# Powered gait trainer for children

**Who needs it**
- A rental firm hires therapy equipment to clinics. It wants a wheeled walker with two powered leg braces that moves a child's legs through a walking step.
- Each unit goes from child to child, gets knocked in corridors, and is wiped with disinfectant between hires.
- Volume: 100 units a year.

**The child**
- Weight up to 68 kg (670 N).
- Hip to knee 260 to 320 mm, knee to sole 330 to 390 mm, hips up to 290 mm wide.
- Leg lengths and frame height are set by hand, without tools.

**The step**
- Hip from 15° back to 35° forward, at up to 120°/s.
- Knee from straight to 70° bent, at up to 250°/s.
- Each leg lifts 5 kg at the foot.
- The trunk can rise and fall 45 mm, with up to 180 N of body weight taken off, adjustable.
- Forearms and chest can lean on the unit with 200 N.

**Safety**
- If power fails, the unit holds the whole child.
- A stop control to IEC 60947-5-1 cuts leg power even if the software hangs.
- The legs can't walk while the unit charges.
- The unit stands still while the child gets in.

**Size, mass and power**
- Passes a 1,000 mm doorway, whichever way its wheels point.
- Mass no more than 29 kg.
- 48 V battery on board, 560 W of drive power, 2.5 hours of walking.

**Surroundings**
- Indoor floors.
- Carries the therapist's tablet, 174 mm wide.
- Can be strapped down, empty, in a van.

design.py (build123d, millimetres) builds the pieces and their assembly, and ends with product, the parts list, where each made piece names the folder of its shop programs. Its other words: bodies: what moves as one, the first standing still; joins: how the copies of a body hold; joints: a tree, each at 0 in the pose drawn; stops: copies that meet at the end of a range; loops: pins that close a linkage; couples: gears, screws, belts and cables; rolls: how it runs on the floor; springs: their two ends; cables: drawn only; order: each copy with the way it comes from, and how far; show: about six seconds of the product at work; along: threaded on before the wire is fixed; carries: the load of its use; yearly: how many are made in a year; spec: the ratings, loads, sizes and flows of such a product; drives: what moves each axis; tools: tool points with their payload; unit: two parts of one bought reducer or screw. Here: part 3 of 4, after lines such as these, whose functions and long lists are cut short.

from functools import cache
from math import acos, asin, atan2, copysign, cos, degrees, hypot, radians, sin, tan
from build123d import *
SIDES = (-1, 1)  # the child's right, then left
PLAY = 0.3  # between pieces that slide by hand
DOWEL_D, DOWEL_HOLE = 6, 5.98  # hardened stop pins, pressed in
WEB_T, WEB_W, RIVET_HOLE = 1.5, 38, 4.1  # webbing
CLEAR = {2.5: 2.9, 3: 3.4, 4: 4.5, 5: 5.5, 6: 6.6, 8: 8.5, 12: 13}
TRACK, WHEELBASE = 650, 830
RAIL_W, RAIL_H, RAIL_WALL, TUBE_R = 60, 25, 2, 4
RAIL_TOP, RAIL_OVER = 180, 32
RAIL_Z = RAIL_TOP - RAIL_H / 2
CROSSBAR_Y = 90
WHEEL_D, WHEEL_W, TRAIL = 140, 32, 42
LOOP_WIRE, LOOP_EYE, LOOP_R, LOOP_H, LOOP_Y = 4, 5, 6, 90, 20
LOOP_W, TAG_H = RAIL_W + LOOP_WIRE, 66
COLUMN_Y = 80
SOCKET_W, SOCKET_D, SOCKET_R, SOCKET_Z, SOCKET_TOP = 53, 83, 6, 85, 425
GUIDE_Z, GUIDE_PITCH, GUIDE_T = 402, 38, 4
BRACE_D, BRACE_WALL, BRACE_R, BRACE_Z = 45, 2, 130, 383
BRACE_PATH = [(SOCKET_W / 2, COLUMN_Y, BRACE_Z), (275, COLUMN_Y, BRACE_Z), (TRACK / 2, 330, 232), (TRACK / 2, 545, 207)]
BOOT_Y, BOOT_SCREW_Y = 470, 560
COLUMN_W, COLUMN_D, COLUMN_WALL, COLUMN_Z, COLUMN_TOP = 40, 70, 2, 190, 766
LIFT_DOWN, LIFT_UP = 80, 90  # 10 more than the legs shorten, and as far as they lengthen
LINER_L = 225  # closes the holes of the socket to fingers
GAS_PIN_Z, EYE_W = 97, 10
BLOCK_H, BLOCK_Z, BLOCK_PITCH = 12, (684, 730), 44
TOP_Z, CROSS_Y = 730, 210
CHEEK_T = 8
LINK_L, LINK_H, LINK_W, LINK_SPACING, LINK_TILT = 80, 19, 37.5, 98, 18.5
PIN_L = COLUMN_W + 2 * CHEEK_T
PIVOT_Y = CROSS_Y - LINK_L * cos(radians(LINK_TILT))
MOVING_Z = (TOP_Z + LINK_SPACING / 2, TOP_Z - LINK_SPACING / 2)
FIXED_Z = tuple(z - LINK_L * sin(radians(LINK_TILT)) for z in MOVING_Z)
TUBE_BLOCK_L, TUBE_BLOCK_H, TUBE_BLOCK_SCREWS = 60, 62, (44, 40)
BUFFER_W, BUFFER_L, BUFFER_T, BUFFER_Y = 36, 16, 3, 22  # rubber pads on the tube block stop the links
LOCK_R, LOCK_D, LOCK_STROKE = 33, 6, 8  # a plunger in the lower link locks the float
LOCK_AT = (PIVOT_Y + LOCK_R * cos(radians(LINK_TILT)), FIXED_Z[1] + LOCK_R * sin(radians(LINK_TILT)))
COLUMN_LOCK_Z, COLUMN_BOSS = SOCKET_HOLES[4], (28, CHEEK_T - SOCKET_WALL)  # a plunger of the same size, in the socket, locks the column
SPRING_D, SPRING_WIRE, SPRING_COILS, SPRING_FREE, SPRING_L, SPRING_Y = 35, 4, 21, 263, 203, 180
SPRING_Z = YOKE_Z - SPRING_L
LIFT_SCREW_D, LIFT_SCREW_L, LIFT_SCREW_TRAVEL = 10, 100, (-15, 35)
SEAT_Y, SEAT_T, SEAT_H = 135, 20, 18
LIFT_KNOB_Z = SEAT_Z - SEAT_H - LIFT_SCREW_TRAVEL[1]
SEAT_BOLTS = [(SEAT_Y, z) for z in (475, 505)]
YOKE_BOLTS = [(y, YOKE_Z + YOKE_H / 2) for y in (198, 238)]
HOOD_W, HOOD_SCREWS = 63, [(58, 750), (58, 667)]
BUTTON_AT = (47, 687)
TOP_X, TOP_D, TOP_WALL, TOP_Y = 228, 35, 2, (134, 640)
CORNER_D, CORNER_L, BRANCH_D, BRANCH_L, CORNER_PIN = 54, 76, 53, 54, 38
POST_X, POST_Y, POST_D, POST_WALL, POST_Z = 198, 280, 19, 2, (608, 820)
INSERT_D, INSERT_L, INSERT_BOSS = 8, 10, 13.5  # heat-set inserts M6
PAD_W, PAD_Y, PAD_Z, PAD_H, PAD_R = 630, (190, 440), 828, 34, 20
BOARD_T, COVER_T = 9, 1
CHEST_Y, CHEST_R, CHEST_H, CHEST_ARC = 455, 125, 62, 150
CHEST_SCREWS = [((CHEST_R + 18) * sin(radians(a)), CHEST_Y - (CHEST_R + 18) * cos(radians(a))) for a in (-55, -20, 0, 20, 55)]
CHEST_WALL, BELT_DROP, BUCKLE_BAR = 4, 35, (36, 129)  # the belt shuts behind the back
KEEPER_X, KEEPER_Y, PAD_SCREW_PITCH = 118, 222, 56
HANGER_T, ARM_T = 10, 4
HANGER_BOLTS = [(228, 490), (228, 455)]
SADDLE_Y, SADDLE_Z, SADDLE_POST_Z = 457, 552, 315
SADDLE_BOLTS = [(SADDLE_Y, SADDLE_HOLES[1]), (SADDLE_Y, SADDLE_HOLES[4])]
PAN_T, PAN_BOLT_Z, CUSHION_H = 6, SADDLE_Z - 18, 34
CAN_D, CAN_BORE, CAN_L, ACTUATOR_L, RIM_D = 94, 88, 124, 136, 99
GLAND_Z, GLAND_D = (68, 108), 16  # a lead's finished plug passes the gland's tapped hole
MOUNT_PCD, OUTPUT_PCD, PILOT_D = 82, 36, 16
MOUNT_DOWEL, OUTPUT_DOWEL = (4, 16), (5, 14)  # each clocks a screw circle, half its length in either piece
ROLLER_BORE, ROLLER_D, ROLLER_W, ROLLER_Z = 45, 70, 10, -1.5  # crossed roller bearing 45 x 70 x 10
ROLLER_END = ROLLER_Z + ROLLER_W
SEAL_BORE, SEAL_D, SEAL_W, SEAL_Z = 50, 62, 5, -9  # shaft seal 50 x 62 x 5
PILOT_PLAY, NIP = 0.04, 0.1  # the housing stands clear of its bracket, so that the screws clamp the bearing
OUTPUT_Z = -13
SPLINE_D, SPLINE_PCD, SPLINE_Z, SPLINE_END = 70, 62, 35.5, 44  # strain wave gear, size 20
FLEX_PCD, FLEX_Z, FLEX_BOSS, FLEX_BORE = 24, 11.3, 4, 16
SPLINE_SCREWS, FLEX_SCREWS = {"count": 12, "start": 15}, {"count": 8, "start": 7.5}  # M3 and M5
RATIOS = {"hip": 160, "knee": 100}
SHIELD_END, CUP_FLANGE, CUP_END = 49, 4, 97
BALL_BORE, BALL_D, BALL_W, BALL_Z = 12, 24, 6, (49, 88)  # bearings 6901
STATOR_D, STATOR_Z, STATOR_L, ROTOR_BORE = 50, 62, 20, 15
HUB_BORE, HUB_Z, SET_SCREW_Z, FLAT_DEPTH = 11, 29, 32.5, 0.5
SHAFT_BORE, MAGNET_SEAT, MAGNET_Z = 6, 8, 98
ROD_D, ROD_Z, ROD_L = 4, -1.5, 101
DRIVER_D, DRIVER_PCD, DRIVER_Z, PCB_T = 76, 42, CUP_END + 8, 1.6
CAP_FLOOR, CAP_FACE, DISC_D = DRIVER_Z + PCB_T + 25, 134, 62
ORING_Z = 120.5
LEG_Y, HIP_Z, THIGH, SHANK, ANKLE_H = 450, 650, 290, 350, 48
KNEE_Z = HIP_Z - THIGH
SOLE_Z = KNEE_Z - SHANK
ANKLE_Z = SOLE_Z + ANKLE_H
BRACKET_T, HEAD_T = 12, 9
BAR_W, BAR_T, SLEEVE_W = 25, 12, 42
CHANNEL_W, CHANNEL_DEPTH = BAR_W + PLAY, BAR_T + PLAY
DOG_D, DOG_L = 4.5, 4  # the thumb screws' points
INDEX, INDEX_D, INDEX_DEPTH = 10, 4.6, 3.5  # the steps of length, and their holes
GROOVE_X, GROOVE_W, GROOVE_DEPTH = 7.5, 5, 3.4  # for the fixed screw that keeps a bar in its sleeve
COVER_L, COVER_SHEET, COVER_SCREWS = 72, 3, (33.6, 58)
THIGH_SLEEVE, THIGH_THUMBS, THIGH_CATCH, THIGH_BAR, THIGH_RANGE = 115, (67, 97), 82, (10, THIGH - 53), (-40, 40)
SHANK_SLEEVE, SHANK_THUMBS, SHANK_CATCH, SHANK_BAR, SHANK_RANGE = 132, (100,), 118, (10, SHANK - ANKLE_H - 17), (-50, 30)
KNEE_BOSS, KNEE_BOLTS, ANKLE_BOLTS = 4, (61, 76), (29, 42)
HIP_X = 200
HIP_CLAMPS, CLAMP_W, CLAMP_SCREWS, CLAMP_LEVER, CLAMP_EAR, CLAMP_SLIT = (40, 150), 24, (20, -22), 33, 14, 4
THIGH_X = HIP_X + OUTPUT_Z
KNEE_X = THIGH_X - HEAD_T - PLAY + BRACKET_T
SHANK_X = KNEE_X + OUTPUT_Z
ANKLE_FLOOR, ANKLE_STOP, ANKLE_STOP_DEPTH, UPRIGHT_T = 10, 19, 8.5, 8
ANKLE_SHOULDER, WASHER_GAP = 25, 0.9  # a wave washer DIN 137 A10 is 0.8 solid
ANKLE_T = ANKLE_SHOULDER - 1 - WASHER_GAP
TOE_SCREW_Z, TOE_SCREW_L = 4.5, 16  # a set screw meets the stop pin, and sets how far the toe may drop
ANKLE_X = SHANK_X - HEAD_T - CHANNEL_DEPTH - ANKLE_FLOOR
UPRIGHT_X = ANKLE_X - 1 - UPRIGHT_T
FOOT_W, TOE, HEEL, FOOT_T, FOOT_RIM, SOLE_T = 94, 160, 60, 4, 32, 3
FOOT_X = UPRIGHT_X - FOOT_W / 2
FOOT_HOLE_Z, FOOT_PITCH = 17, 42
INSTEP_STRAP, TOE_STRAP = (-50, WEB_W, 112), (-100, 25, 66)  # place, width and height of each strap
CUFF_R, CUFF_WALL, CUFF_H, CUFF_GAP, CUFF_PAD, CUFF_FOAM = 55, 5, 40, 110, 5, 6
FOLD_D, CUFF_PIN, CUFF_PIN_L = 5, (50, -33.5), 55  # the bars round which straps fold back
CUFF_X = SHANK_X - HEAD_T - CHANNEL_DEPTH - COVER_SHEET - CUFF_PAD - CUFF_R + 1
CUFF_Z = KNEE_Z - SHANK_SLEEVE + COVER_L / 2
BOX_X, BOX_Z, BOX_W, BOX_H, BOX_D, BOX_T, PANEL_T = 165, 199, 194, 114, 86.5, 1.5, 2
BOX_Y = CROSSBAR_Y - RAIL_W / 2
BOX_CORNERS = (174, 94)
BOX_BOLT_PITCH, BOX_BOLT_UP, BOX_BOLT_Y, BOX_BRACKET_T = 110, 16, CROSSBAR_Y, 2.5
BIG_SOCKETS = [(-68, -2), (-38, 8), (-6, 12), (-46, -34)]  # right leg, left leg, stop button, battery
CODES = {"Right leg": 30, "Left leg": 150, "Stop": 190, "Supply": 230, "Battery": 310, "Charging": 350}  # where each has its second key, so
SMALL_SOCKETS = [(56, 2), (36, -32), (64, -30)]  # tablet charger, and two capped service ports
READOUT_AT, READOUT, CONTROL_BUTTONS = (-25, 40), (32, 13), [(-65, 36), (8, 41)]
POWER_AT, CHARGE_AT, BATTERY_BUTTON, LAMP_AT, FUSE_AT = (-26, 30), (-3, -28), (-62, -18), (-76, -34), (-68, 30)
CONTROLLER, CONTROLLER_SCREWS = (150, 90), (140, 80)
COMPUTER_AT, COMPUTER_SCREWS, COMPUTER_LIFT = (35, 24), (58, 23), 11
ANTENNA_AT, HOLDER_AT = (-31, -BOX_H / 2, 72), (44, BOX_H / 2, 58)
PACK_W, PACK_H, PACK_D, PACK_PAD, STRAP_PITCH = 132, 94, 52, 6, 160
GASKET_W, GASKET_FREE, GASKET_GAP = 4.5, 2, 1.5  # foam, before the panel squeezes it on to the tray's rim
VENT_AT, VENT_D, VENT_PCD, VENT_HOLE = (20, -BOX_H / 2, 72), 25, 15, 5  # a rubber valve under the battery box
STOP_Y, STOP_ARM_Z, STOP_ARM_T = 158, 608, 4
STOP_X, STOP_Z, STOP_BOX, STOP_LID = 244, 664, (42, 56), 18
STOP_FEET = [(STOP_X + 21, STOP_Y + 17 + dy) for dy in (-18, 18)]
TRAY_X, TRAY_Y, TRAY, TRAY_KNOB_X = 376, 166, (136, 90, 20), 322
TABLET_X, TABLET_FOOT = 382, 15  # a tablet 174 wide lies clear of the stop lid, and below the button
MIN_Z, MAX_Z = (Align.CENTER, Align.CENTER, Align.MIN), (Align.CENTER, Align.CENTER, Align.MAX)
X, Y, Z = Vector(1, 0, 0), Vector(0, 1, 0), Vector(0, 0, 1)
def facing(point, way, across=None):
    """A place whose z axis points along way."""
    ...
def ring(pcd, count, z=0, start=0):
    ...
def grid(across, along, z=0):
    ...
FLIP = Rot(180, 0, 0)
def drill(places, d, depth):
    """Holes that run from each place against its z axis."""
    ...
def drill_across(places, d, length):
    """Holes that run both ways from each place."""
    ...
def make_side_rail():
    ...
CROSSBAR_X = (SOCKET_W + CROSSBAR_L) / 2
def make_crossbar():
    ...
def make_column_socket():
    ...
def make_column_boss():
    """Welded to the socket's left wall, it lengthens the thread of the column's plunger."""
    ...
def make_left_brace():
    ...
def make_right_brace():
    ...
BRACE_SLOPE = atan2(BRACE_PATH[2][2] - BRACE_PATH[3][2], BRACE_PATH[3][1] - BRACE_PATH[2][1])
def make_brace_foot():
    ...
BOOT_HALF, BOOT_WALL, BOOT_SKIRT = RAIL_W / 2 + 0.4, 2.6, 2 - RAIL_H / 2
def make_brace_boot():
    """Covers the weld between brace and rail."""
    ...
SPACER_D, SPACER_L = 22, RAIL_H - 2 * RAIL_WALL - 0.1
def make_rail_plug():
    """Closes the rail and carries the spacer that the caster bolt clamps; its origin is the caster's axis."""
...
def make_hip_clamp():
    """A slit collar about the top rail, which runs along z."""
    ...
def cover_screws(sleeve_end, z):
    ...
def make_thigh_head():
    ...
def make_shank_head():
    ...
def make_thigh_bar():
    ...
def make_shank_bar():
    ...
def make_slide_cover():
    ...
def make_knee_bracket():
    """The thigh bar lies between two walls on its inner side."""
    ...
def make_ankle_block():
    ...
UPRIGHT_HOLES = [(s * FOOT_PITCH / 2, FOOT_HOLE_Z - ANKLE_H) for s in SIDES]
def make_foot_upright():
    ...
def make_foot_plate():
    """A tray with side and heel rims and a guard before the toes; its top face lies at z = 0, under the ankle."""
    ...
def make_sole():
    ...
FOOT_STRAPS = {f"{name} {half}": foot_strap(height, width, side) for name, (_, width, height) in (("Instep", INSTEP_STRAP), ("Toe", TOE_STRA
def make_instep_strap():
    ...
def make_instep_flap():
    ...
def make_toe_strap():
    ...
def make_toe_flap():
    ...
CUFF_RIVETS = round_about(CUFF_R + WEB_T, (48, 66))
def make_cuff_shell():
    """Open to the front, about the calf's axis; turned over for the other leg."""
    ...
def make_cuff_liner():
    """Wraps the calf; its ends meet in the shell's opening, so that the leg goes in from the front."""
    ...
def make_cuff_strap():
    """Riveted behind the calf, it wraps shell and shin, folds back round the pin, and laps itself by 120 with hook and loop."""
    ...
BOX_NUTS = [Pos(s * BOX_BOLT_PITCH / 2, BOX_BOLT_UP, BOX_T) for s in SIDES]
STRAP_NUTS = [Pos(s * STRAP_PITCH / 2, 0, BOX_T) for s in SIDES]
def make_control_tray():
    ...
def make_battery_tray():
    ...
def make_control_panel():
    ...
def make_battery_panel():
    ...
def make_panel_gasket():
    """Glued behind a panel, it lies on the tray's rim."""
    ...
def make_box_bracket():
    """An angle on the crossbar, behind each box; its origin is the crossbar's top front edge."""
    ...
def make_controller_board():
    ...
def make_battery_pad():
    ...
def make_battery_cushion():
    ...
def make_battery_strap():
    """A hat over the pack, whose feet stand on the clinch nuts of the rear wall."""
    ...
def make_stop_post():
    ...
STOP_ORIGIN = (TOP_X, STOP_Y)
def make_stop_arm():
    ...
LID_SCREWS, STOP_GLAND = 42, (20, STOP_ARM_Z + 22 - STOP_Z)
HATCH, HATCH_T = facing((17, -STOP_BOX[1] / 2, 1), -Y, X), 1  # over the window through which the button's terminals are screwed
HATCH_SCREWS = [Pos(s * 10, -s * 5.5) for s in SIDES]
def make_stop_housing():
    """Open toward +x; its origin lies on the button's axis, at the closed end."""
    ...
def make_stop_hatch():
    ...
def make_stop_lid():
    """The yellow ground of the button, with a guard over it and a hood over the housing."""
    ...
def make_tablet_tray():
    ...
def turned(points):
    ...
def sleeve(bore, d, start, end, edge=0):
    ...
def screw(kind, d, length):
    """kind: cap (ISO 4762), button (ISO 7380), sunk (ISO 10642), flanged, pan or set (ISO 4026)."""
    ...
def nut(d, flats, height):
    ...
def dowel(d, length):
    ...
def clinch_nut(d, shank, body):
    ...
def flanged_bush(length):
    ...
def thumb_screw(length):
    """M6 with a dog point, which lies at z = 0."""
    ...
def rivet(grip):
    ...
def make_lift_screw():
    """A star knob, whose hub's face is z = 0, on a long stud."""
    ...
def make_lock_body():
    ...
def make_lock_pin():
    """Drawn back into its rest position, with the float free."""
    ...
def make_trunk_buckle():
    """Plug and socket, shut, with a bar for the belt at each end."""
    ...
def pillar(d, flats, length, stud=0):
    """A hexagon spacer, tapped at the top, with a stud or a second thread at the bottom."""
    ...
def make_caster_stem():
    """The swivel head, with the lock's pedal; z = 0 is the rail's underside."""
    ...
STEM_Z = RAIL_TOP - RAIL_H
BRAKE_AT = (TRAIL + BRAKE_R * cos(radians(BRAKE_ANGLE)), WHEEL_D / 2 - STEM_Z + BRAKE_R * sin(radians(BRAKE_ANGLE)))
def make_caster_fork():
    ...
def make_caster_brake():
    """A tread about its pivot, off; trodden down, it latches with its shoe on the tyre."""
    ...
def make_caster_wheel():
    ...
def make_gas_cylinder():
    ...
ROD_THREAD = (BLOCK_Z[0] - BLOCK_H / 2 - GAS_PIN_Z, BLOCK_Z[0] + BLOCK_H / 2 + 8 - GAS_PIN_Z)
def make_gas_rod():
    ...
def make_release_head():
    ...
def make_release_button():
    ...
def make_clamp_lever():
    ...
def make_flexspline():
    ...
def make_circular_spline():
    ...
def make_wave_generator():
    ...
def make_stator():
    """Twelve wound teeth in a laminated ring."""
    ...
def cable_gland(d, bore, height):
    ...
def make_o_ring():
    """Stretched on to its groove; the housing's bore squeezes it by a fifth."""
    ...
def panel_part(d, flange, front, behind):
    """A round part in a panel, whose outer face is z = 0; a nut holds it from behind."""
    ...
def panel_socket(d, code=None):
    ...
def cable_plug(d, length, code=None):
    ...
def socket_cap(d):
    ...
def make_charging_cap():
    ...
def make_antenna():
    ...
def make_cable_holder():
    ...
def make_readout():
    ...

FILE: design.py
def make_computer():
    with BuildPart() as computer:
        with BuildSketch():
            RectangleRounded(65, 30, 3)
        extrude(amount=1.4)
        drill(grid(*COMPUTER_SCREWS, 1.4), 2.75, 1.4)
        with Locations((-6, 0, 1.4), (12, 0, 1.4)):
            Box(13, 13, 1.6, align=MIN_Z)
        with Locations((0, -11.5, 1.4)):
            Box(50, 5, 8, align=MIN_Z)
    return computer.part


def make_battery_pack():
    """Two banks of thirteen 18650 cells, end to end along x, beside their protection board."""
    d = 18.6
    rows = [(d / 2, 5), (PACK_D / 2, 4), (PACK_D - d / 2, 4)]
    with BuildPart() as pack:
        with BuildSketch(Plane.YZ):
            for k, (z, count) in enumerate(rows):
                with Locations([((j - 2 + k % 2 / 2) * (d - 0.1), z) for j in range(count)]):
                    Circle(d / 2)
            Rectangle(PACK_H - 20, PACK_D - 4, align=(Align.CENTER, Align.MIN))
        extrude(amount=PACK_W / 2, both=True)
    return pack.part


def make_stop_button():
    return turned([(0, -34), (21, -34), (21, -13), (22, -13), (22, 0), (29, 0), (29, 6), (20, 7), (20, 12), (36, 13), (38, 19), (30, 24), (0, 26)])


def make_saddle_washer():
    with BuildPart() as washer:
        add(sleeve(CLEAR[6], 18, -TOP_D / 2 - 3, 3 - TOP_D / 2))
        drill_across([facing((0, 0, 0), Y)], TOP_D, 20)
    return washer.part


def make_tablet_clamp():
    with BuildPart() as clamp:
        Cylinder(14, TABLET_FOOT, align=MIN_Z)
        with BuildSketch(Plane.XY.offset(TABLET_FOOT)):
            RectangleRounded(84, 56, 10)
        extrude(amount=8)
        with Locations([(s * 38, 0, TABLET_FOOT + 8) for s in SIDES]):
            Box(8, 34, 9, align=MIN_Z)
        drill([FLIP], 6, 12)
    return clamp.part


# Places

def leg(side, out, z):
    """A joint's frame: z points outward, y up."""
    return facing((side * out, LEG_Y, z), side * X, side * Y)


def sideways(side, out, y, z):
    return facing((side * out, y, z), side * X, side * Y)


def side_view(x, origin):
    """A plate whose own x and y are the side view's, and whose thickness runs from x toward the left."""
    return facing((x, *origin), X, Y)


CASTERS = [(s * TRACK / 2, y) for y in (0, WHEELBASE) for s in SIDES]
HIPS, KNEES = [leg(s, HIP_X, HIP_Z) for s in SIDES], [leg(s, KNEE_X, KNEE_Z) for s in SIDES]
THIGHS, SHANKS = [leg(s, THIGH_X, HIP_Z) for s in SIDES], [leg(s, SHANK_X, KNEE_Z) for s in SIDES]
ANKLES, UPRIGHTS = [leg(s, ANKLE_X, ANKLE_Z) for s in SIDES], [leg(s, UPRIGHT_X, ANKLE_Z) for s in SIDES]
FEET = [Pos(s * FOOT_X, LEG_Y, SOLE_Z) for s in SIDES]
CUFFS = [Pos(s * CUFF_X, LEG_Y, CUFF_Z) * Rot(0, 90 - 90 * s, 0) for s in SIDES]
OUTPUTS = HIPS + KNEES
ACTUATORS = [p * Rot(0, 0, turn) for p, turn in zip(OUTPUTS, HIP_TURNS + KNEE_TURNS)]
THUMB_TIP = -HEAD_T - PLAY - INDEX_DEPTH
THIGH_THUMB_AT, SHANK_THUMB_AT = [[p * Pos(0, -r, THUMB_TIP) for p in places for r in thumbs] for places, thumbs in ((THIGHS, THIGH_THUMBS), (SHANKS, SHANK_THUMBS))]
TOE_SCREW_AT = [p * facing((-s * (DOWEL_D / 2 + TOE_SCREW_L), ANKLE_STOP, TOE_SCREW_Z), -s * X) for p, s in zip(ANKLES, SIDES)]
INSTEP_AT, TOE_AT = [[p * facing((0, strap[0], 0), -s * Y, s * X) for p, s in zip(FEET, SIDES)] for strap in (INSTEP_STRAP, TOE_STRAP)]
BELT, LOCK = Pos(0, CHEST_Y, PAD_Z - BELT_DROP), sideways(1, PIN_L / 2, *LOCK_AT)
COLUMN_LOCK = sideways(1, SOCKET_W / 2 + COLUMN_BOSS[1], COLUMN_Y, COLUMN_LOCK_Z)
BUFFERS = [facing((0, CROSS_Y - BUFFER_Y, TOP_Z + s * bevel_height(BUFFER_Y)), (0, -sin(radians(LINK_TILT)), s * cos(radians(LINK_TILT))), X) for s in SIDES[::-1]]

HIP_CLAMP_AT = [facing((s * TOP_X, LEG_Y + y, TOP_Z), -s * Y, s * X) for s in SIDES for y in HIP_CLAMPS]
POST_CLAMP_AT = [Pos(s * TOP_X, POST_Y, TOP_Z) * Rot(0, 90 - 90 * s, 0) for s in SIDES]
PIVOTS = [(PIVOT_Y, z) for z in FIXED_Z] + [(CROSS_Y, z) for z in MOVING_Z]
BOXES = CONTROL, BATTERY = [facing((s * BOX_X, BOX_Y, BOX_Z), -Y, X) for s in SIDES]
PANELS = CONTROL_PANEL, BATTERY_PANEL = [box * Pos(0, 0, BOX_D + PANEL_T) for box in BOXES]
BIG_AT = [CONTROL_PANEL * Pos(*p) for p in BIG_SOCKETS] + [BATTERY_PANEL * Pos(*p) for p in (POWER_AT, CHARGE_AT)]
PORTS = dict(zip(CODES, BIG_AT))
SMALL_AT = [CONTROL_PANEL * Pos(*p) for p in SMALL_SOCKETS]
BUTTONS_AT = [CONTROL_PANEL * Pos(*p) for p in CONTROL_BUTTONS] + [BATTERY_PANEL * Pos(*BATTERY_BUTTON)]
FUSE_HOLDER, LAMP = BATTERY_PANEL * Pos(*FUSE_AT), BATTERY_PANEL * Pos(*LAMP_AT)
BEHIND_PANEL = Pos(0, 0, -PANEL_T) * FLIP
COMPUTER, ANTENNA = CONTROL * Pos(*COMPUTER_AT, 8 + PCB_T + COMPUTER_LIFT), CONTROL * facing(ANTENNA_AT, -Y)
HOLDER = CONTROL * facing(HOLDER_AT, Y, X)
STOP_HOUSING = Pos(STOP_X, STOP_FEET[0][1] + 18, STOP_Z)
STOP_FACE = STOP_HOUSING * facing((STOP_BOX[0], 0, 0), X, Y)
STOP_GLAND_AT = STOP_HOUSING * facing((STOP_GLAND[0], -STOP_BOX[1] / 2, STOP_GLAND[1]), -Y)
PLUG_L, SMALL_PLUG_L = 75, 45
CABLE_D, TIES = 7, [facing((-16, -130, 171), (7, 3.5, 6), (1, -2, 0)), facing((12, -30, 314), (-1, 6, 7), (6, 1, 0))]

if __name__ == "__main__":
    make = cache(lambda piece, *sizes: piece(*sizes))
    assembly = Compound(children=[
        *[Pos(s * TRACK / 2, 0, RAIL_Z) * make(make_side_rail) for s in SIDES],  # Side rail
        *[Pos(s * CROSSBAR_X, CROSSBAR_Y, RAIL_Z) * Rot(0, 0, 90 - 90 * s) * make(make_crossbar) for s in SIDES],  # Crossbar
        Pos(0, COLUMN_Y, SOCKET_Z) * make_column_socket(),  # Column socket-1
        COLUMN_LOCK * Pos(0, 0, -COLUMN_BOSS[1]) * make_column_boss(),  # Column boss-1
        Pos(-BRACE_PATH[0][0], COLUMN_Y, BRACE_Z) * make_right_brace(),  # Right brace-1
        Pos(BRACE_PATH[0]) * make_left_brace(),  # Left brace-1
        *[facing((s * TRACK / 2, *BRACE_PATH[3][1:]), (0, cos(BRACE_SLOPE), -sin(BRACE_SLOPE)), -X) * make(make_brace_foot) for s in SIDES],  # Brace foot
        *[Pos(s * TRACK / 2, BOOT_Y, RAIL_Z) * make(make_brace_boot) for s in SIDES],  # Brace boot
        *[Pos(s * TRACK / 2, 0) * sideways(t, BOOT_HALF + BOOT_WALL + 0.04, BOOT_SCREW_Y, RAIL_Z) * screw("pan", 4.2, 13) for s in SIDES for t in SIDES],  # Boot screw
        *[Pos(x, y, RAIL_Z) * Rot(0, 0, 180 * (y > 0)) * make(make_rail_plug) for x, y in CASTERS],  # Rail plug
        *[Pos(x, y, RAIL_Z) * make(sleeve, 12.5, SPACER_D, -SPACER_L / 2, SPACER_L / 2) for x, y in CASTERS],  # Caster spacer
        *[Pos(x, y + LOOP_Y, RAIL_Z) * make(make_tie_down_loop) for x, y in CASTERS],  # Tie-down loop
        *[Pos(x, 0) * sideways(s, RAIL_W / 2 + LOOP_WIRE, y + LOOP_Y, RAIL_Z) * screw("flanged", 5, 20) for x, y in CASTERS for s in SIDES],  # Loop screw
        Pos(-TRACK / 2, WHEELBASE + LOOP_Y - LOOP_EYE, RAIL_TOP + 4 + TAG_H / 2) * make_loop_tag(),  # Loop tag-1
        *[Pos(x, y, RAIL_TOP) * make(make_rail_cap) for x, y in CASTERS[2:]],  # Rail cap
        *[Pos(x, y, STEM_Z) * make(make_caster_stem) for x, y in CASTERS],  # Caster head
        *[Pos(x, y, STEM_Z) * make(make_caster_fork) for x, y in CASTERS],  # Caster fork
        *[facing((x, y + TRAIL, WHEEL_D / 2), X) * make(make_caster_wheel) for x, y in CASTERS],  # Caster wheel
        *[Pos(x, y, STEM_Z) * Pos(0, *BRAKE_AT) * make(make_caster_brake) for x, y in CASTERS],  # Caster brake
        *[Pos(x, y, RAIL_TOP) * screw("flanged", 12, 40) for x, y in CASTERS],  # Caster bolt
        Pos(0, COLUMN_Y, SOCKET_Z) * make_socket_cap(),  # Socket cap-1
        Pos(0, COLUMN_Y, SOCKET_TOP) * make_column_liner(),  # Column liner-1
        *[facing((0, COLUMN_Y + s * STRIP_Y, SOCKET_TOP - LINER_L / 2), -s * Y, X) * make(make_slide_strip) for s in SIDES],  # Slide strip
        Pos(0, COLUMN_Y - SOCKET_D / 2, GUIDE_Z) * make_cable_guide(),  # Cable guide-1
        *[facing((s * GUIDE_PITCH / 2, COLUMN_Y - SOCKET_D / 2 - GUIDE_T, GUIDE_Z), -Y) * screw("button", 4, 10) for s in SIDES],  # Guide screw
        Pos(0, COLUMN_Y, GAS_PIN_Z) * make_gas_cylinder(),  # Gas spring cylinder-1
        Pos(0, COLUMN_Y, GAS_PIN_Z) * make_gas_rod(),  # Gas spring rod-1
        *[facing((0, COLUMN_Y + s * EYE_W / 2, GAS_PIN_Z), s * Y) * make(make_eye_spacer) for s in SIDES],  # Eye spacer
        *[facing((0, COLUMN_Y + s * SOCKET_D / 2, GAS_PIN_Z), s * Y) * make(sleeve, 8.4, 16, 0, 1.6) for s in SIDES],  # Gas spring washer
        facing((0, COLUMN_Y - SOCKET_D / 2 - 1.6, GAS_PIN_Z), -Y) * screw("button", 8, 100),  # Gas spring bolt-1
        facing((0, COLUMN_Y + SOCKET_D / 2 + 1.6, GAS_PIN_Z), Y) * nut(8, 13, 9.2),  # Gas spring nut-1
        Pos(0, COLUMN_Y, COLUMN_Z) * make_column(),  # Column-1
        Pos(0, COLUMN_Y, COLUMN_Z) * make_column_plug(),  # Column plug-1
        COLUMN_LOCK * make_lock_body(),  # Column lock body-1
        COLUMN_LOCK * Pos(0, 0, -LOCK_STROKE) * make_lock_pin(),  # Column lock pin-1
        *[Pos(0, COLUMN_Y, z) * make(make_column_block) for z in BLOCK_Z],  # Column block
        Pos(0, COLUMN_Y, BLOCK_Z[0] + BLOCK_H / 2) * make_release_head(),  # Release head-1
        sideways(-1, COLUMN_W / 2, *HEAD_ORIGIN) * make_right_head_cheek(),  # Right head cheek-1
        sideways(1, COLUMN_W / 2, *HEAD_ORIGIN) * make_left_head_cheek(),  # Left head cheek-1
        *[sideways(s, PIN_L / 2, *p) * screw("sunk", 6, 25) for s in SIDES for p in BLOCK_SCREWS],  # Cheek screw
        sideways(1, PIN_L / 2, *HEAD_ORIGIN) * sleeve(3, CLEAR[8], -CHEEK_T - COLUMN_WALL - 1, 0),  # Grommet-1
        Pos(0, *HEAD_ORIGIN) * make_head_hood(),  # Head hood-1
        *[sideways(s, HOOD_W / 2, *p) * screw("button", 4, 10) for s in SIDES for p in HOOD_SCREWS],  # Hood screw
        sideways(1, HOOD_W / 2 + 3.5, *BUTTON_AT) * make_release_button(),  # Release button-1
        *[side_view(0, ((PIVOT_Y + CROSS_Y) / 2, (a + b) / 2)) * Rot(0, 0, LINK_TILT) * make(make_float_link) for a, b in zip(FIXED_Z, MOVING_Z)],  # Float link
        *[sideways(s, LINK_W / 2, *p) * make(flanged_bush, 12) for p in PIVOTS for s in SIDES],  # Link bush
        *[side_view(-PIN_L / 2, p) * make(make_pivot_pin) for p in PIVOTS],  # Pivot pin
        *[sideways(s, PIN_L / 2, *p) * screw("flanged", 5, 10) for p in PIVOTS for s in SIDES],  # Pivot screw
        LOCK * make_lock_body(),  # Float lock body-1
        LOCK * make_lock_pin(),  # Float lock pin-1
        side_view(-SEAT_T / 2, SEAT_ORIGIN) * make_spring_seat(),  # Spring seat-1
        *[sideways(s, SEAT_T / 2, *p) * make(sleeve, 8.4, 16, 0, (COLUMN_W - SEAT_T) / 2) for p in SEAT_BOLTS for s in SIDES],  # Seat spacer
        Pos(0, SPRING_Y, LIFT_KNOB_Z) * make_lift_screw(),  # Lift screw-1
        Pos(0, SPRING_Y, SPRING_Z) * make_spring_guide(),  # Spring guide-1
        Pos(0, SPRING_Y, SPRING_Z) * make_float_spring(),  # Float spring-1
        *[sideways(-1, PIN_L / 2, *p) * screw("button", 8, 70) for p in SEAT_BOLTS + YOKE_BOLTS],  # Head bolt
        *[sideways(1, PIN_L / 2, *p) * nut(8, 13, 9.2) for p in SEAT_BOLTS + YOKE_BOLTS],  # Head nut
        sideways(-1, COLUMN_W / 2, *CARRIAGE_ORIGIN) * make_right_carriage_cheek(),  # Right carriage cheek-1
        sideways(1, COLUMN_W / 2, *CARRIAGE_ORIGIN) * make_left_carriage_cheek(),  # Left carriage cheek-1
        side_view(0, CARRIAGE_ORIGIN) * make_tube_block(),  # Tube block-1
        *[p * make(make_float_buffer) for p in BUFFERS],  # Float buffer
        *[sideways(s, PIN_L / 2, *CARRIAGE_ORIGIN) * p * screw("sunk", 5, 20) for s in SIDES for p in grid(*TUBE_BLOCK_SCREWS)],  # Carriage screw
        *[side_view(x, YOKE_ORIGIN) * make(make_hanger_spacer) for x in (-COLUMN_W / 2, HANGER_T / 2)],  # Hanger spacer
        side_view(-HANGER_T / 2, YOKE_ORIGIN) * make_saddle_hanger(),  # Saddle hanger-1
        Pos(0, CROSS_Y, TOP_Z) * make_cross_tube(),  # Cross tube-1
        facing((0, CROSS_Y - TUBE_BLOCK_L / 2, TOP_Z), Y) * dowel(8, 60),  # Cross tube pin-1
        *[Pos(s * TOP_X, CROSS_Y, TOP_Z) * Rot(0, 0, 90 - 90 * s) * make(make_corner_fitting) for s in SIDES],  # Corner fitting
        *[Pos(s * TOP_X, CROSS_Y, TOP_Z) * make(make_top_rail) for s in SIDES],  # Top rail
        *[Pos(s * x, CROSS_Y, TOP_Z - 25) * dowel(8, 50) for x in (TOP_X - CORNER_PIN, TOP_X) for s in SIDES],  # Corner pin
        *[facing((s * TOP_X, TOP_Y[0], TOP_Z), -Y, X) * make(make_end_plug) for s in SIDES],  # End plug
        *[facing((s * TOP_X, TOP_Y[1], TOP_Z), Y) * make(make_rear_grip) for s in SIDES],  # Rear grip
        *[p * make(make_post_clamp) for p in POST_CLAMP_AT],  # Post clamp
        *[p * q * make(sleeve, 6, INSERT_D, -INSERT_L, 0) for p in POST_CLAMP_AT for q in CLAMP_INSERTS],  # Clamp insert
        *[facing((s * POST_X, POST_Y + POST_D / 2 - DOG_L, TOP_Z), Y) * make(thumb_screw, 20) for s in SIDES],  # Post thumb screw
        *[sideways(s, TOP_X + TOP_D / 2, POST_Y, TOP_Z) * make(turned, ((0, -3), (4, -3), (4, 0), (6, 0), (6, 13), (3, 13), (3, 10), (0, 10))) for s in SIDES],  # Clamp set screw
        *[Pos(s * POST_X, POST_Y, POST_Z[0]) * make(make_pad_post) for s in SIDES],  # Pad post
        *[Pos(s * POST_X, POST_Y, POST_Z[0]) * make(turned, ((0, -2), (POST_D - 2, -2), (POST_D, 0), (POST_D - 2 * POST_WALL - 0.4, 0), (POST_D - 2 * POST_WALL - 0.4, 11), (POST_D - 6, 12), (0, 12))) for s in SIDES],  # Post plug
        *[Pos(s * POST_X, POST_Y, PAD_Z) * Rot(0, 0, 90 - 90 * s) * make(make_pad_block) for s in SIDES],  # Pad block
        Pos(0, CHEST_Y, PAD_Z) * make_pad_board(),  # Pad board-1
        Pos(0, CHEST_Y, PAD_Z + BOARD_T) * make_pad_foam(),  # Pad foam-1
        Pos(0, CHEST_Y, PAD_Z) * make_pad_cover(),  # Pad cover-1
        *[Pos(s * KEEPER_X, KEEPER_Y, PAD_Z) * make(make_strap_keeper) for s in SIDES],  # Strap keeper
        Pos(0, CHEST_Y, PAD_Z) * make_chest_shell(),  # Chest shell-1
        Pos(0, CHEST_Y, PAD_Z - CHEST_H) * make_chest_liner(),  # Chest liner-1
        BELT * make_trunk_strap(),  # Trunk strap-1
        BELT * Pos(0, BUCKLE_BAR[1]) * make_trunk_buckle(),  # Trunk buckle-1
        *[BELT * p * rivet(CHEST_WALL + WEB_T + 0.1) for p in BELT_RIVETS],  # Belt rivet
        *[Pos(*p, PAD_Z - t) * FLIP * screw("pan", 4.2, 13) for points, t in ((PAD_SCREWS + CHEST_SCREWS, 5), (KEEPER_SCREWS, 4)) for p in points],  # Pad screw
        *[side_view(x, ARM_ORIGIN) * make(make_saddle_arm) for x in (-HANGER_T / 2 - ARM_T, HANGER_T / 2)],  # Saddle arm
        side_view(-HANGER_T / 2, (SADDLE_Y, SADDLE_POST_Z)) * make_saddle_post(),  # Saddle post-1
        *[sideways(-1, HANGER_T / 2 + ARM_T, *p) * screw("button", 8, 30) for p in HANGER_BOLTS + SADDLE_BOLTS],  # Saddle bolt
        *[sideways(1, HANGER_T / 2 + ARM_T, *p) * nut(8, 13, 9.2) for p in HANGER_BOLTS + SADDLE_BOLTS],  # Saddle nut
        Pos(0, SADDLE_Y, SADDLE_Z) * make_saddle_pan(),  # Saddle pan-1
        sideways(-1, 12, SADDLE_Y, PAN_BOLT_Z) * screw("button", 8, 35),  # Pan bolt-1
        sideways(1, 12, SADDLE_Y, PAN_BOLT_Z) * nut(8, 13, 9.2),  # Pan nut-1
        Pos(0, SADDLE_Y, SADDLE_Z + PAN_T) * make_saddle_cushion(),  # Saddle cushion-1

        *[p * make(make_hip_clamp) for p in HIP_CLAMP_AT],  # Hip clamp
        *[facing((s * (TOP_X + CLAMP_EAR), LEG_Y + y, TOP_Z + CLAMP_LEVER), s * X, Y) * make(make_clamp_lever) for s in SIDES for y in HIP_CLAMPS],  # Clamp lever
        HIPS[0] * make_right_hip_bracket(),  # Right hip bracket-1
        HIPS[1] * make_left_hip_bracket(),  # Left hip bracket-1
        *[p * Pos(s * x, y, -BRACKET_T) * FLIP * screw("sunk", 6, 25) for p, s in zip(HIPS, SIDES) for x, y in CLAMP_HOLES],  # Bracket screw
        *[p * make(make_knee_bracket) for p in KNEES],  # Knee bracket
        *[p * stop_place(s * angle) * Pos(0, 0, -18) * dowel(DOWEL_D, 18) for places, angle in ((HIPS, HIP_STOP), (KNEES, -KNEE_STOP)) for p, s in zip(places, SIDES)],  # Stop pin
        *[a * make(sleeve, SEAL_BORE, SEAL_D, SEAL_Z, SEAL_Z + SEAL_W) for a in ACTUATORS],  # Shaft seal
        *[a * p * FLIP * screw("sunk", 4, 20) for a in ACTUATORS for p in ring(MOUNT_PCD, 6, -BRACKET_T, 30)],  # Mount screw
        *[a * make(make_actuator_housing) for a in ACTUATORS],  # Actuator housing
        *[a * Pos(MOUNT_PCD / 2, 0, NIP - MOUNT_DOWEL[1] / 2) * dowel(*MOUNT_DOWEL) for a in ACTUATORS],  # Mount dowel
        *[a * make(sleeve, 57.6, ROLLER_D, ROLLER_Z, ROLLER_END, 0.5) for a in ACTUATORS],  # Output bearing outer ring
        *[a * make(sleeve, ROLLER_BORE, 57.5, ROLLER_Z, ROLLER_END, 0.5) for a in ACTUATORS],  # Output bearing inner ring
        *[a * make(make_output_flange) for a in OUTPUTS],  # Output flange
        *[a * Pos(0, OUTPUT_PCD / 2, OUTPUT_Z - OUTPUT_DOWEL[1] / 2) * dowel(*OUTPUT_DOWEL) for a in OUTPUTS],  # Link dowel
        *[a * Pos(0, 0, ROLLER_END) * make(make_bearing_clamp) for a in OUTPUTS],  # Bearing clamp
        *[a * make(make_flexspline) for a in OUTPUTS[:2]],  # Hip flexspline
        *[a * make(make_flexspline) for a in OUTPUTS[2:]],  # Knee flexspline
        *[a * p * screw("cap", 5, 16) for a in OUTPUTS for p in ring(FLEX_PCD, z=FLEX_Z + FLEX_BOSS, **FLEX_SCREWS)],  # Flexspline screw
        *[a * make(make_circular_spline) for a in ACTUATORS[:2]],  # Hip circular spline
        *[a * make(make_circular_spline) for a in ACTUATORS[2:]],  # Knee circular spline
        *[a * make(make_wave_generator) for a in ACTUATORS[:2]],  # Hip wave generator
        *[a * make(make_wave_generator) for a in ACTUATORS[2:]],  # Knee wave generator
        *[a * facing((HUB_BORE / 2 - FLAT_DEPTH + 4, 0, SET_SCREW_Z), X) * screw("set", 3, 4) for a in ACTUATORS],  # Hub set screw
        *[a * make(make_motor_shield) for a in ACTUATORS],  # Motor shield
        *[a * make(make_motor_cup) for a in ACTUATORS],  # Motor cup
        *[a * p * screw("cap", 3, 25) for a in ACTUATORS for p in ring(SPLINE_PCD, z=SHIELD_END + CUP_FLANGE, **SPLINE_SCREWS)],  # Motor screw
        *[a * make(make_stator) for a in ACTUATORS],  # Stator
        *[a * make(sleeve, ROTOR_BORE, 30, STATOR_Z, STATOR_Z + STATOR_L, 0.3) for a in ACTUATORS],  # Rotor
        *[a * make(make_rotor_shaft) for a in ACTUATORS],  # Rotor shaft
        *[a * Pos(0, 0, z) * make(sleeve, BALL_BORE, 15.8, 0, BALL_W, 0.3) for a in ACTUATORS for z in BALL_Z],  # Rotor bearing inner ring
        *[a * Pos(0, 0, z) * make(sleeve, 15.9, BALL_D, 0, BALL_W, 0.3) for a in ACTUATORS for z in BALL_Z],  # Rotor bearing outer ring
        *[a * make(sleeve, 19.5, BALL_D - 0.4, WASHER_Z, WASHER_Z + 0.6) for a in ACTUATORS],  # Preload washer
        *[a * make(sleeve, MAGNET_SEAT, 18, MAGNET_Z, SHAFT_END, 0.2) for a in ACTUATORS],  # Motor encoder magnet
        *[a * Pos(0, 0, ROD_Z) * make(make_encoder_rod) for a in ACTUATORS],  # Encoder rod
        *[a * Pos(0, 0, ROD_Z + ROD_L) * dowel(ROD_D, 3) for a in ACTUATORS],  # Joint encoder magnet
        *[a * p * make(pillar, 3, 5.5, DRIVER_Z - CUP_END, 6) for a in ACTUATORS for p in ring(DRIVER_PCD, 3, CUP_END, 60)],  # Driver spacer
        *[a * Pos(0, 0, DRIVER_Z) * make(make_driver_board) for a in ACTUATORS],  # Driver board
        *[a * p * make(pillar, 3, 5.5, 25, 6) for a in ACTUATORS for p in ring(DRIVER_PCD, 3, DRIVER_Z + PCB_T, 60)],  # Cap spacer
        *[a * Pos(0, 0, ORING_Z) * make(make_o_ring) for a in ACTUATORS],  # Cap O-ring
        *[a * make(make_actuator_cap) for a in ACTUATORS],  # Actuator cap
        *[a * Pos(0, 0, CAP_FACE) * make(make_cap_disc) for a in ACTUATORS],  # Cap disc
        *[a * p * screw("button", 3, 10) for a in ACTUATORS for p in ring(DRIVER_PCD, 3, CAP_FACE + 1, 60)],  # Cap screw
        *[a * facing((CAN_D / 2, 0, z), X) * make(cable_gland, GLAND_D, CABLE_D + 0.5, 9) for a, zs in zip(ACTUATORS, (GLAND_Z, GLAND_Z, GLAND_Z[1:], GLAND_Z[1:])) for z in zs],  # Gland
        *[a * facing((CAN_D / 2, 0, GLAND_Z[0]), X) * make(turned, ((0, -5), (GLAND_D, -5), (GLAND_D, 0), (GLAND_D + 2, 0), (GLAND_D, 2), (0, 2))) for a in ACTUATORS[2:]],  # Blanking plug

        *[p * make(make_thigh_head) for p in THIGHS],  # Thigh head
        *[p * make(make_shank_head) for p in SHANKS],  # Shank head
        *[a * p * FLIP * screw("sunk", 5, 20) for a in OUTPUTS for p in ring(OUTPUT_PCD, 6, OUTPUT_Z - HEAD_T)],  # Link screw
        *[p * Pos(0, 0, -HEAD_T - PLAY) * make(make_thigh_bar) for p in THIGHS],  # Thigh bar
        *[p * Pos(0, y, -BRACKET_T - BAR_T) * FLIP * screw("sunk", 6, 25) for p in KNEES for y in KNEE_BOLTS],  # Knee screw
        *[p * Pos(0, 0, -HEAD_T - PLAY) * make(make_shank_bar) for p in SHANKS],  # Shank bar
        *[p * Pos(0, COVER_L / 2 - end, -HEAD_T - CHANNEL_DEPTH) * make(make_slide_cover) for places, end in ((THIGHS, THIGH_SLEEVE), (SHANKS, SHANK_SLEEVE)) for p in places],  # Slide cover
        *[p * q * screw("button", 4, 12) for p in THIGHS for q in cover_screws(THIGH_SLEEVE, -HEAD_T - CHANNEL_DEPTH - COVER_SHEET)],  # Cover screw
        *[p * q * screw("button", 4, 16) for p in SHANKS for q in cover_screws(SHANK_SLEEVE, -HEAD_T - CHANNEL_DEPTH - COVER_SHEET - CUFF_PAD)],  # Cuff screw
        *[p * Pos(GROOVE_X, -r) * screw("button", 4, 12) for places, r in ((THIGHS, THIGH_CATCH), (SHANKS, SHANK_CATCH)) for p in places],  # Catch screw
        *[p * make(thumb_screw, 20) for p in THIGH_THUMB_AT],  # Thigh thumb screw
        *[p * make(thumb_screw, 20) for p in SHANK_THUMB_AT],  # Shank thumb screw
        *[p * make(make_cuff_shell) for p in CUFFS],  # Cuff shell
        *[Pos(s * CUFF_X, LEG_Y, CUFF_Z - CUFF_H / 2) * Rot(0, 0, 270 - 45 * s) * make(make_cuff_liner) for s in SIDES],  # Cuff liner
        *[p * make(make_cuff_strap) for p in CUFFS],  # Cuff strap
        *[p * Pos(*CUFF_PIN, -CUFF_PIN_L / 2) * dowel(FOLD_D, CUFF_PIN_L) for p in CUFFS],  # Cuff pin
        *[p * q * rivet(CUFF_WALL + WEB_T + 0.1) for p in CUFFS for q in CUFF_RIVETS],  # Cuff rivet
        *[p * make(make_ankle_block) for p in ANKLES],  # Ankle block
        *[p * Pos(0, y, ANKLE_FLOOR + BAR_T) * screw("sunk", 5, 20) for p in ANKLES for y in ANKLE_BOLTS],  # Ankle screw
        *[p * FLIP * make(flanged_bush, 22) for p in ANKLES],  # Ankle bush
        *[p * Pos(0, 0, ANKLE_T) * make(sleeve, 10.5, 20, 0, 0.5) for p in ANKLES],  # Ankle wave washer
        *[p * make(turned, ((0, -9), (8, -9), (8, -1), (9.96, -1), (9.96, ANKLE_SHOULDER - 1), (16, ANKLE_SHOULDER - 1), (16, 30), (14, 31), (0, 31))) for p in ANKLES],  # Ankle pin
        *[p * screw("set", 5, TOE_SCREW_L) for p in TOE_SCREW_AT],  # Toe screw

        *[p * make(make_foot_upright) for p in UPRIGHTS],  # Foot upright
        *[p * Pos(0, ANKLE_STOP) * dowel(DOWEL_D, 16) for p in UPRIGHTS],  # Ankle stop pin
        *[p * Pos(*q, -FOOT_T) * FLIP * screw("button", 5, 12) for p in UPRIGHTS for q in UPRIGHT_HOLES],  # Foot screw
        *[p * make(make_foot_plate) for p in FEET],  # Foot plate
        *[p * Pos(0, 0, -FOOT_T - SOLE_T) * make(make_sole) for p in FEET],  # Sole
        *[p * make(make_instep_strap) for p in INSTEP_AT],  # Instep strap
        *[p * make(make_instep_flap) for p in INSTEP_AT],  # Instep flap
        *[p * make(make_toe_strap) for p in TOE_AT],  # Toe strap
        *[p * make(make_toe_flap) for p in TOE_AT],  # Toe flap
        *[p * sideways(s, FOOT_W / 2 + WEB_T, strap[0], FOOT_HOLE_Z) * rivet(FOOT_T + WEB_T) for p in FEET for strap in (INSTEP_STRAP, TOE_STRAP) for s in SIDES],  # Strap rivet

        CONTROL * make_control_tray(),  # Control tray-1
        BATTERY * make_battery_tray(),  # Battery tray-1
        CONTROL * Pos(0, 0, BOX_D) * make_control_panel(),  # Control panel-1
        BATTERY * Pos(0, 0, BOX_D) * make_battery_panel(),  # Battery panel-1
        *[b * p * make(pillar, 4, 7, BOX_D - BOX_T) for b in BOXES for p in grid(*BOX_CORNERS, BOX_T)],  # Box pillar
        *[b * p * FLIP * screw("button", 4, 10) for b in BOXES for p in grid(*BOX_CORNERS)],  # Pillar screw
        *[b * p * screw("button", 4, 10) for b in PANELS for p in grid(*BOX_CORNERS)],  # Panel screw
        *[b * Pos(0, 0, BOX_D - GASKET_FREE) * make(make_panel_gasket) for b in BOXES],  # Panel gasket
        BATTERY * facing(VENT_AT, -Y) * turned([(0, -4), (VENT_HOLE, -4), (VENT_HOLE, 0), (VENT_D, 0), (VENT_D, 1), (8, 2.5), (0, 2.5)]),  # Battery vent-1
        *[Pos(s * BOX_X, BOX_Y, RAIL_TOP) * make(make_box_bracket) for s in SIDES],  # Box bracket
        *[b * p * make(clinch_nut, 5, 6.4, 8.7) for b in BOXES for p in BOX_NUTS],  # Box nut
        *[b * p * Pos(0, 0, -BOX_T - BOX_BRACKET_T) * FLIP * screw("button", 5, 6) for b in BOXES for p in BOX_NUTS],  # Box screw
        *[Pos(s * BOX_X + t * BOX_BOLT_PITCH / 2, BOX_BOLT_Y, RAIL_TOP + BOX_BRACKET_T) * screw("button", 6, 35) for s in SIDES for t in SIDES],  # Crossbar bolt
        *[Pos(s * BOX_X + t * BOX_BOLT_PITCH / 2, BOX_BOLT_Y, STEM_Z) * make(sleeve, 6.4, 10, 0, RAIL_H - RAIL_WALL) for s in SIDES for t in SIDES],  # Crossbar spacer
        *[Pos(s * BOX_X + t * BOX_BOLT_PITCH / 2, BOX_BOLT_Y, STEM_Z) * FLIP * nut(6, 10, 7) for s in SIDES for t in SIDES],  # Crossbar nut
        *[CONTROL * p * make(sleeve, 3, 4.2, 0, 8) for p in grid(*CONTROLLER_SCREWS)],  # Controller standoff
        CONTROL * Pos(0, 0, 8) * make_controller_board(),  # Controller board-1
        *[CONTROL * p * screw("button", 3, 6) for p in grid(*CONTROLLER_SCREWS, 8 + PCB_T)],  # Controller screw
        *[COMPUTER * p * make(pillar, 2.5, 5, COMPUTER_LIFT, 5) for p in grid(*COMPUTER_SCREWS, -COMPUTER_LIFT)],  # Computer spacer
        *[COMPUTER * p * FLIP * nut(2.5, 5, 2) for p in grid(*COMPUTER_SCREWS, -COMPUTER_LIFT - PCB_T)],  # Computer nut
        COMPUTER * make_computer(),  # Computer-1
        *[COMPUTER * p * screw("cap", 2.5, 6) for p in grid(*COMPUTER_SCREWS, 1.4)],  # Computer screw
        ANTENNA * make_antenna(),  # Antenna-1
        ANTENNA * Pos(0, 0, -BOX_T) * FLIP * nut(12, 14, 2.5),  # Antenna nut-1
        HOLDER * make_cable_holder(),  # Cable holder-1
        BATTERY * Pos(0, 0, BOX_T) * make_battery_pad(),  # Battery pad-1
        *[BATTERY * facing((0, s * (BOX_H / 2 - BOX_T), 25), -s * Y, X) * make(make_battery_cushion) for s in SIDES],  # Battery cushion
        BATTERY * Pos(0, 0, BOX_T + PACK_PAD) * make_battery_pack(),  # Battery pack-1
        BATTERY * Pos(0, 0, BOX_T) * make_battery_strap(),  # Battery strap-1
        *[BATTERY * p * make(clinch_nut, 4, 5.4, 7.9) for p in STRAP_NUTS],  # Strap nut
        *[BATTERY * p * Pos(0, 0, 2 + BOX_T) * screw("button", 4, 5) for p in STRAP_NUTS],  # Strap screw
        PORTS["Right leg"] * panel_socket(20, CODES["Right leg"]),  # Right leg socket-1
        PORTS["Left leg"] * panel_socket(20, CODES["Left leg"]),  # Left leg socket-1
        PORTS["Stop"] * panel_socket(20, CODES["Stop"]),  # Stop socket-1
        PORTS["Supply"] * panel_socket(20, CODES["Supply"]),  # Supply socket-1
        PORTS["Battery"] * panel_socket(20, CODES["Battery"]),  # Battery socket-1
        PORTS["Charging"] * panel_socket(20, CODES["Charging"]),  # Charging socket-1
        *[p * BEHIND_PANEL * nut(20, 23, 3) for p in BIG_AT],  # Large socket nut
        PORTS["Right leg"] * cable_plug(20, PLUG_L, CODES["Right leg"]),  # Right leg plug-1
        PORTS["Left leg"] * cable_plug(20, PLUG_L, CODES["Left leg"]),  # Left leg plug-1
        PORTS["Stop"] * cable_plug(20, PLUG_L, CODES["Stop"]),  # Stop plug-1
        PORTS["Supply"] * cable_plug(20, PLUG_L, CODES["Supply"]),  # Supply plug-1
        PORTS["Battery"] * cable_plug(20, PLUG_L, CODES["Battery"]),  # Battery plug-1
        PORTS["Charging"] * make_charging_cap(),  # Charging cap-1
        *[p * make(panel_socket, 12) for p in SMALL_AT],  # Small socket
        SMALL_AT[0] * cable_plug(12, SMALL_PLUG_L),  # Small plug-1
        *[p * make(socket_cap, 12) for p in SMALL_AT[1:]],  # Small cap
        *[p * make(panel_part, 12, 15, ((10, 2), (10, 5), (0, 5.5)), 20) for p in BUTTONS_AT],  # Push button
        FUSE_HOLDER * panel_part(12, 14, [(11, 2), (11, 6), (0, 6)], 24),  # Fuse holder-1
        *[p * BEHIND_PANEL * nut(12, 14, 2.5) for p in (*SMALL_AT, *BUTTONS_AT, FUSE_HOLDER)],  # Small panel nut
        LAMP * panel_part(8, 10, [(6, 2), (4, 4), (0, 4.5)], 16),  # Lamp-1
        LAMP * BEHIND_PANEL * nut(8, 11, 3),  # Lamp nut-1
        CONTROL_PANEL * Pos(*READOUT_AT) * make_readout(),  # Readout-1
        *[p * make(sleeve, 2.5 * CABLE_D, 2.5 * CABLE_D + 3, -6, 6) for p in TIES],  # Cable tie

        Pos(TOP_X, STOP_Y, TOP_Z) * make_saddle_washer(),  # Saddle washer-1
        Pos(TOP_X, STOP_Y, STOP_ARM_Z) * make_stop_post(),  # Stop post-1
        Pos(TOP_X, STOP_Y, TOP_Z + TOP_D / 2) * screw("button", 6, 50),  # Post screw-1
        Pos(*STOP_ORIGIN, STOP_ARM_Z) * make_stop_arm(),  # Stop arm-1
        Pos(*STOP_ORIGIN, STOP_ARM_Z - STOP_ARM_T) * FLIP * screw("button", 8, 16),  # Arm screw-1
        STOP_HOUSING * make_stop_housing(),  # Stop housing-1
        *[Pos(*p, STOP_ARM_Z - STOP_ARM_T) * FLIP * screw("pan", 4.2, 13) for p in STOP_FEET],  # Housing screw
        STOP_HOUSING * HATCH * make_stop_hatch(),  # Stop hatch-1
        *[STOP_HOUSING * HATCH * Pos(0, 0, HATCH_T) * p * screw("pan", 2.9, 6.5) for p in HATCH_SCREWS],  # Hatch screw
        STOP_FACE * make_stop_lid(),  # Stop lid-1
        *[STOP_FACE * p * screw("pan", 3.5, 13) for p in grid(LID_SCREWS, LID_SCREWS, 4)],  # Lid screw
        STOP_FACE * Pos(0, 0, 4) * make_stop_button(),  # Stop button-1
        STOP_FACE * FLIP * sleeve(22, 29, 0, 6),  # Stop button nut-1
        STOP_GLAND_AT * cable_gland(10, 6.5, 11),  # Stop gland-1
        STOP_GLAND_AT * Pos(0, 0, -2.5) * FLIP * nut(10, 13, 2.5),  # Gland nut-1
        Pos(TRAY_X, TRAY_Y, STOP_ARM_Z) * make_tablet_tray(),  # Tablet tray-1
        Pos(TRAY_KNOB_X, TRAY_Y, STOP_ARM_Z) * FLIP * make(sleeve, 6, INSERT_D, -INSERT_L, 0),  # Clamp insert-5
        Pos(TRAY_KNOB_X, TRAY_Y, STOP_ARM_Z - STOP_ARM_T + 16) * FLIP * thumb_screw(16),  # Tray knob-1
        Pos(TABLET_X, TRAY_Y, STOP_ARM_Z + 4) * make_tablet_clamp(),  # Tablet clamp-1
        Pos(TABLET_X, TRAY_Y, STOP_ARM_Z - STOP_ARM_T) * FLIP * screw("button", 6, 16),  # Tablet clamp screw-1
    ])


# The product

def made(material, finish, *names, **more):
    return {n: {"folder": n.lower().replace(" ", "_").replace("-", "_"), "material": material, "finish": finish, **more} for n in names}


def bought(what, finish, *names, **more):
    return {n: {"bought": what, **({"finish": finish} if finish else {}), **more} for n in names}


def thread(male, d, pitch, start, end):
    along = lambda v: list(v) if isinstance(v, (tuple, list)) else [0, 0, v]
    return {"male": male, "d": d, "pitch": pitch, "from": along(start), "to": along(end)}


def named(name, *numbers):
    return [f"{name}-{n}" for n in numbers]


def batch(name, k, count):
    """The copies of the k-th set of count."""
    return named(name, *range(k * count + 1, (k + 1) * count + 1))


def put(copies, way=None, travel=40, **more):
    return {"put": [copies] if isinstance(copies, str) else copies, **({"from": list(way), "travel": travel} if way is not None else {}), **more}


def point(place, x=0, y=0, z=0):
    return (place * Pos(x, y, z)).position


AL, AL7075, AL5052, NYLON = "aluminium 6061-T6", "aluminium 7075-T6", "aluminium 5052-H32", "PA12"
NAVY, COATED, BLACK, BRIGHT, DARK, GREY = "#14275a paint", "#17181b paint", "#17181b anodised", "aluminium", "#1f2124 plastic", "#7d858c plastic"
GEAR_PEAK = {"hip": 92, "knee": 82}
GEARS = {joint: f"strain wave reducer, component set, size 20, {ratio}:1, 40 Nm rated, {GEAR_PEAK[joint]} Nm peak" for joint, ratio in RATIOS.items()}
MOTOR = "frameless brushless motor 50 x 20, 48 V 140 W, 0.4 Nm rated, 1.2 Nm peak, 5000 rpm"
CASTER = "swivel caster 140 x 32 with wheel brake and swivel lock, M12, 80 kg"
GAS = f"locking gas spring 10/22 with an extended rod, stroke {LIFT_DOWN + LIFT_UP}, 270 N, rigid in compression to 3000 N"
PLUNGER = "indexing plunger M12x1.5, hardened pin 6, with a rest position"
COLUMN_PLUNGER = "indexing plunger M12x1.5, hardened pin 6, without a rest position"
POLES = {"Right leg": "6 poles, 10 A", "Left leg": "6 poles, 10 A", "Stop": "4 poles, 3 A", "Supply": "2 poles, 25 A", "Battery": "2 poles, 25 A", "Charging": "3 poles, 5 A"}
ROLLER = "crossed roller bearing 45 x 70 x 10"

pieces = {
    **made(AL, NAVY, "Side rail", "Crossbar", "Column socket", "Column boss", "Right brace", "Left brace", "Brace foot", "Cross tube", "Top rail"),
    **made(AL, "#2b2e32 anodised", "Column"),
    **made(AL, BRIGHT, "Column plug", "Column block", "Right head cheek", "Left head cheek", "Eye spacer", "Pad post", "Motor shield", "Motor cup"),
    **made(AL, "#55595f anodised", "Stop post"),
    **made(AL, BLACK, "Float link", "Right carriage cheek", "Left carriage cheek", "Tube block", "Spring seat", "Hanger spacer", "Saddle arm", "Actuator housing", "Actuator cap"),
    **made(AL, COATED, "Stop arm"),
    **made(AL, "#14204a anodised", "Hip clamp"),
    **made(AL7075, BRIGHT, "Saddle hanger", "Output flange"),
    **made(AL7075, BLACK, "Saddle post", "Right hip bracket", "Left hip bracket", "Thigh head", "Thigh bar", "Knee bracket", "Shank head", "Shank bar", "Ankle block", "Foot upright"),
    **made(AL5052, BLACK, "Slide cover", "Stop hatch"),
    **made(AL5052, COATED, "Foot plate", "Control tray", "Battery tray", "Control panel", "Battery panel", "Box bracket"),
    **made(AL5052, BRIGHT, "Cap disc", "Battery strap"),
    **made("aluminium A356", COATED, "Corner fitting"),
    **made("stainless steel 304", "#3a3d42 paint", "Tie-down loop"),
    **made("stainless steel 304", "stainless steel", "Bearing clamp", "Encoder rod"),
    **made("stainless steel 303", "stainless steel", "Pivot pin"),
    **made("alloy steel 42CrMo4", "steel", "Rotor shaft"),
    **made("spring steel", "zinc steel", "Float spring"),
    **made("ABS", DARK, "Brace boot"),
    **made("ABS", "#1b2c5e plastic", "Rail cap"),
    **made("PA6-GF30", DARK, "Rail plug"),
    **made(NYLON, DARK, "Column liner", "Head hood", "Spring guide", "Post clamp", "Pad block", "Strap keeper", "Chest shell", "Saddle pan", "Cuff shell", "Stop housing"),
    **made(NYLON, "#1b2c5e plastic", "Socket cap"),
    **made(NYLON, GREY, "End plug", "Rear grip", "Cable guide"),
    **made(NYLON, "#d5dae6 plastic", "Loop tag", "Tablet tray"),
    **made(NYLON, "#f2b807 plastic", "Stop lid"),
    **made("plywood", "birch", "Pad board"),
    **made("foam", "#202124 foam", "Pad foam", "Saddle cushion", "Chest liner", "Cuff liner", "Battery pad", "Battery cushion", "Panel gasket"),
    **made("fabric", "#26282b fabric", "Pad cover", "Trunk strap", "Cuff strap", *FOOT_STRAPS),
    **made("rubber", "black rubber", "Sole", "Float buffer"),
    **made("PTFE", "#e8e8e4 plastic", "Slide strip"),
    **made("FR4", "green", "Driver board", "Controller board"),

    **bought(CASTER, DARK, "Caster head", material="PA6-GF30", grams=130, threads=[thread(False, 12, 1.75, 0, -17)]),
    **bought(CASTER, "#2e3236 plastic", "Caster fork", material="PA6-GF30", grams=220),
    **bought(CASTER, DARK, "Caster brake", material="PA6-GF30", grams=12),
    **bought(CASTER, "#3a3e43 rubber", "Caster wheel", grams=290),
    **bought("flanged button head screw ISO 7380-2 M12x40", "stainless steel", "Caster bolt", grams=48, threads=[thread(True, 12, 1.75, 0, -40)]),
    **bought("flanged button head screw ISO 7380-2 M5x10", "stainless steel", "Pivot screw", grams=3, threads=[thread(True, 5, 0.8, 0, -10)]),
    **bought("washer head screw for plastics 5 x 20", "stainless steel", "Loop screw", grams=4, threads=[thread(True, 5, -2.2, 0, -20)]),
    **bought(GAS, COATED, "Gas spring cylinder", material="steel", grams=330),
    **bought(GAS, "chrome", "Gas spring rod", material="steel", grams=220, threads=[thread(True, 8, 1.25, *ROD_THREAD)]),
    **bought("gas spring release head M8, for a Bowden wire", DARK, "Release head", grams=30, threads=[thread(False, 8, 1.25, 0, 10)]),
    **bought("gas spring release button with Bowden wire", "#0c9a55 plastic", "Release button", grams=15),
    **bought(PLUNGER, "blackened steel", "Float lock body", material="steel", grams=16, threads=[thread(True, 12, 1.5, 0, -CHEEK_T)]),
    **bought(PLUNGER, DARK, "Float lock pin", material="bearing steel 100Cr6", grams=14),
    **bought(COLUMN_PLUNGER, "blackened steel", "Column lock body", material="steel", grams=16, threads=[thread(True, 12, 1.5, 0, -CHEEK_T)]),
    **bought(COLUMN_PLUNGER, DARK, "Column lock pin", material="bearing steel 100Cr6", grams=14),
    **bought("star knob 50 with a steel stud M10x100", DARK, "Lift screw", material="steel", grams=75, threads=[thread(True, LIFT_SCREW_D, 1.5, 0, LIFT_SCREW_L)]),
    **bought("round spacer 16 x 8.4 x 10", BRIGHT, "Seat spacer", material=AL, grams=4),
    **bought("side-release buckle for 38 mm webbing, adjustable at both ends, 1100 N", DARK, "Trunk buckle", material="acetal (POM)", grams=26),
    **bought("heat-set insert M6x10, knurled, for a hole of 8", "brass", "Clamp insert", material="brass C360", grams=2.2, threads=[thread(False, 6, 1, 0, -INSERT_L)]),
    **bought("flanged polymer bush 10 x 12 x 13", GREY, "Link bush", material="acetal (POM)", grams=1),
    **bought("flanged polymer bush 10 x 12 x 23", GREY, "Ankle bush", material="acetal (POM)", grams=2),
    **bought("knurled thumb screw M6x16, dog point", DARK, "Tray knob", grams=12, threads=[thread(True, 6, 1, DOG_L, 16)]),
    **bought("knurled thumb screw M6x20, dog point", DARK, "Post thumb screw", grams=13, threads=[thread(True, 6, 1, DOG_L, 20)]),
    **bought("knurled thumb screw M6x20, dog point, with a locking patch", "stainless steel", "Thigh thumb screw", "Shank thumb screw", grams=18, threads=[thread(True, 6, 1, DOG_L, 20)]),
    **bought("adjustable clamp lever M6x32", "stainless steel", "Clamp lever", grams=32, threads=[thread(True, 6, 1, 0, -32)]),
    **bought("shoulder screw 10 x 25, M8, with a locking patch", "stainless steel", "Ankle pin", grams=28, threads=[thread(True, 8, 1.25, -1, -9)]),
    **bought("nylon saddle washer M6, for 35 mm tube", DARK, "Saddle washer", material="PA6", grams=1),
    **bought("spring tablet clamp, M6 foot", DARK, "Tablet clamp", grams=70, threads=[thread(False, 6, 1, 0, 12)]),
    **{f"{joint.title()} {part}": {"bought": what, "finish": "steel", **more} for joint, what in GEARS.items() for part, more in {
        "flexspline": {"grams": 55}, "circular spline": {"grams": 125},
        "wave generator": {"grams": 100, "threads": [thread(False, 3, 0.5, (10, 0, SET_SCREW_Z), (HUB_BORE / 2, 0, SET_SCREW_Z))]}}.items()},
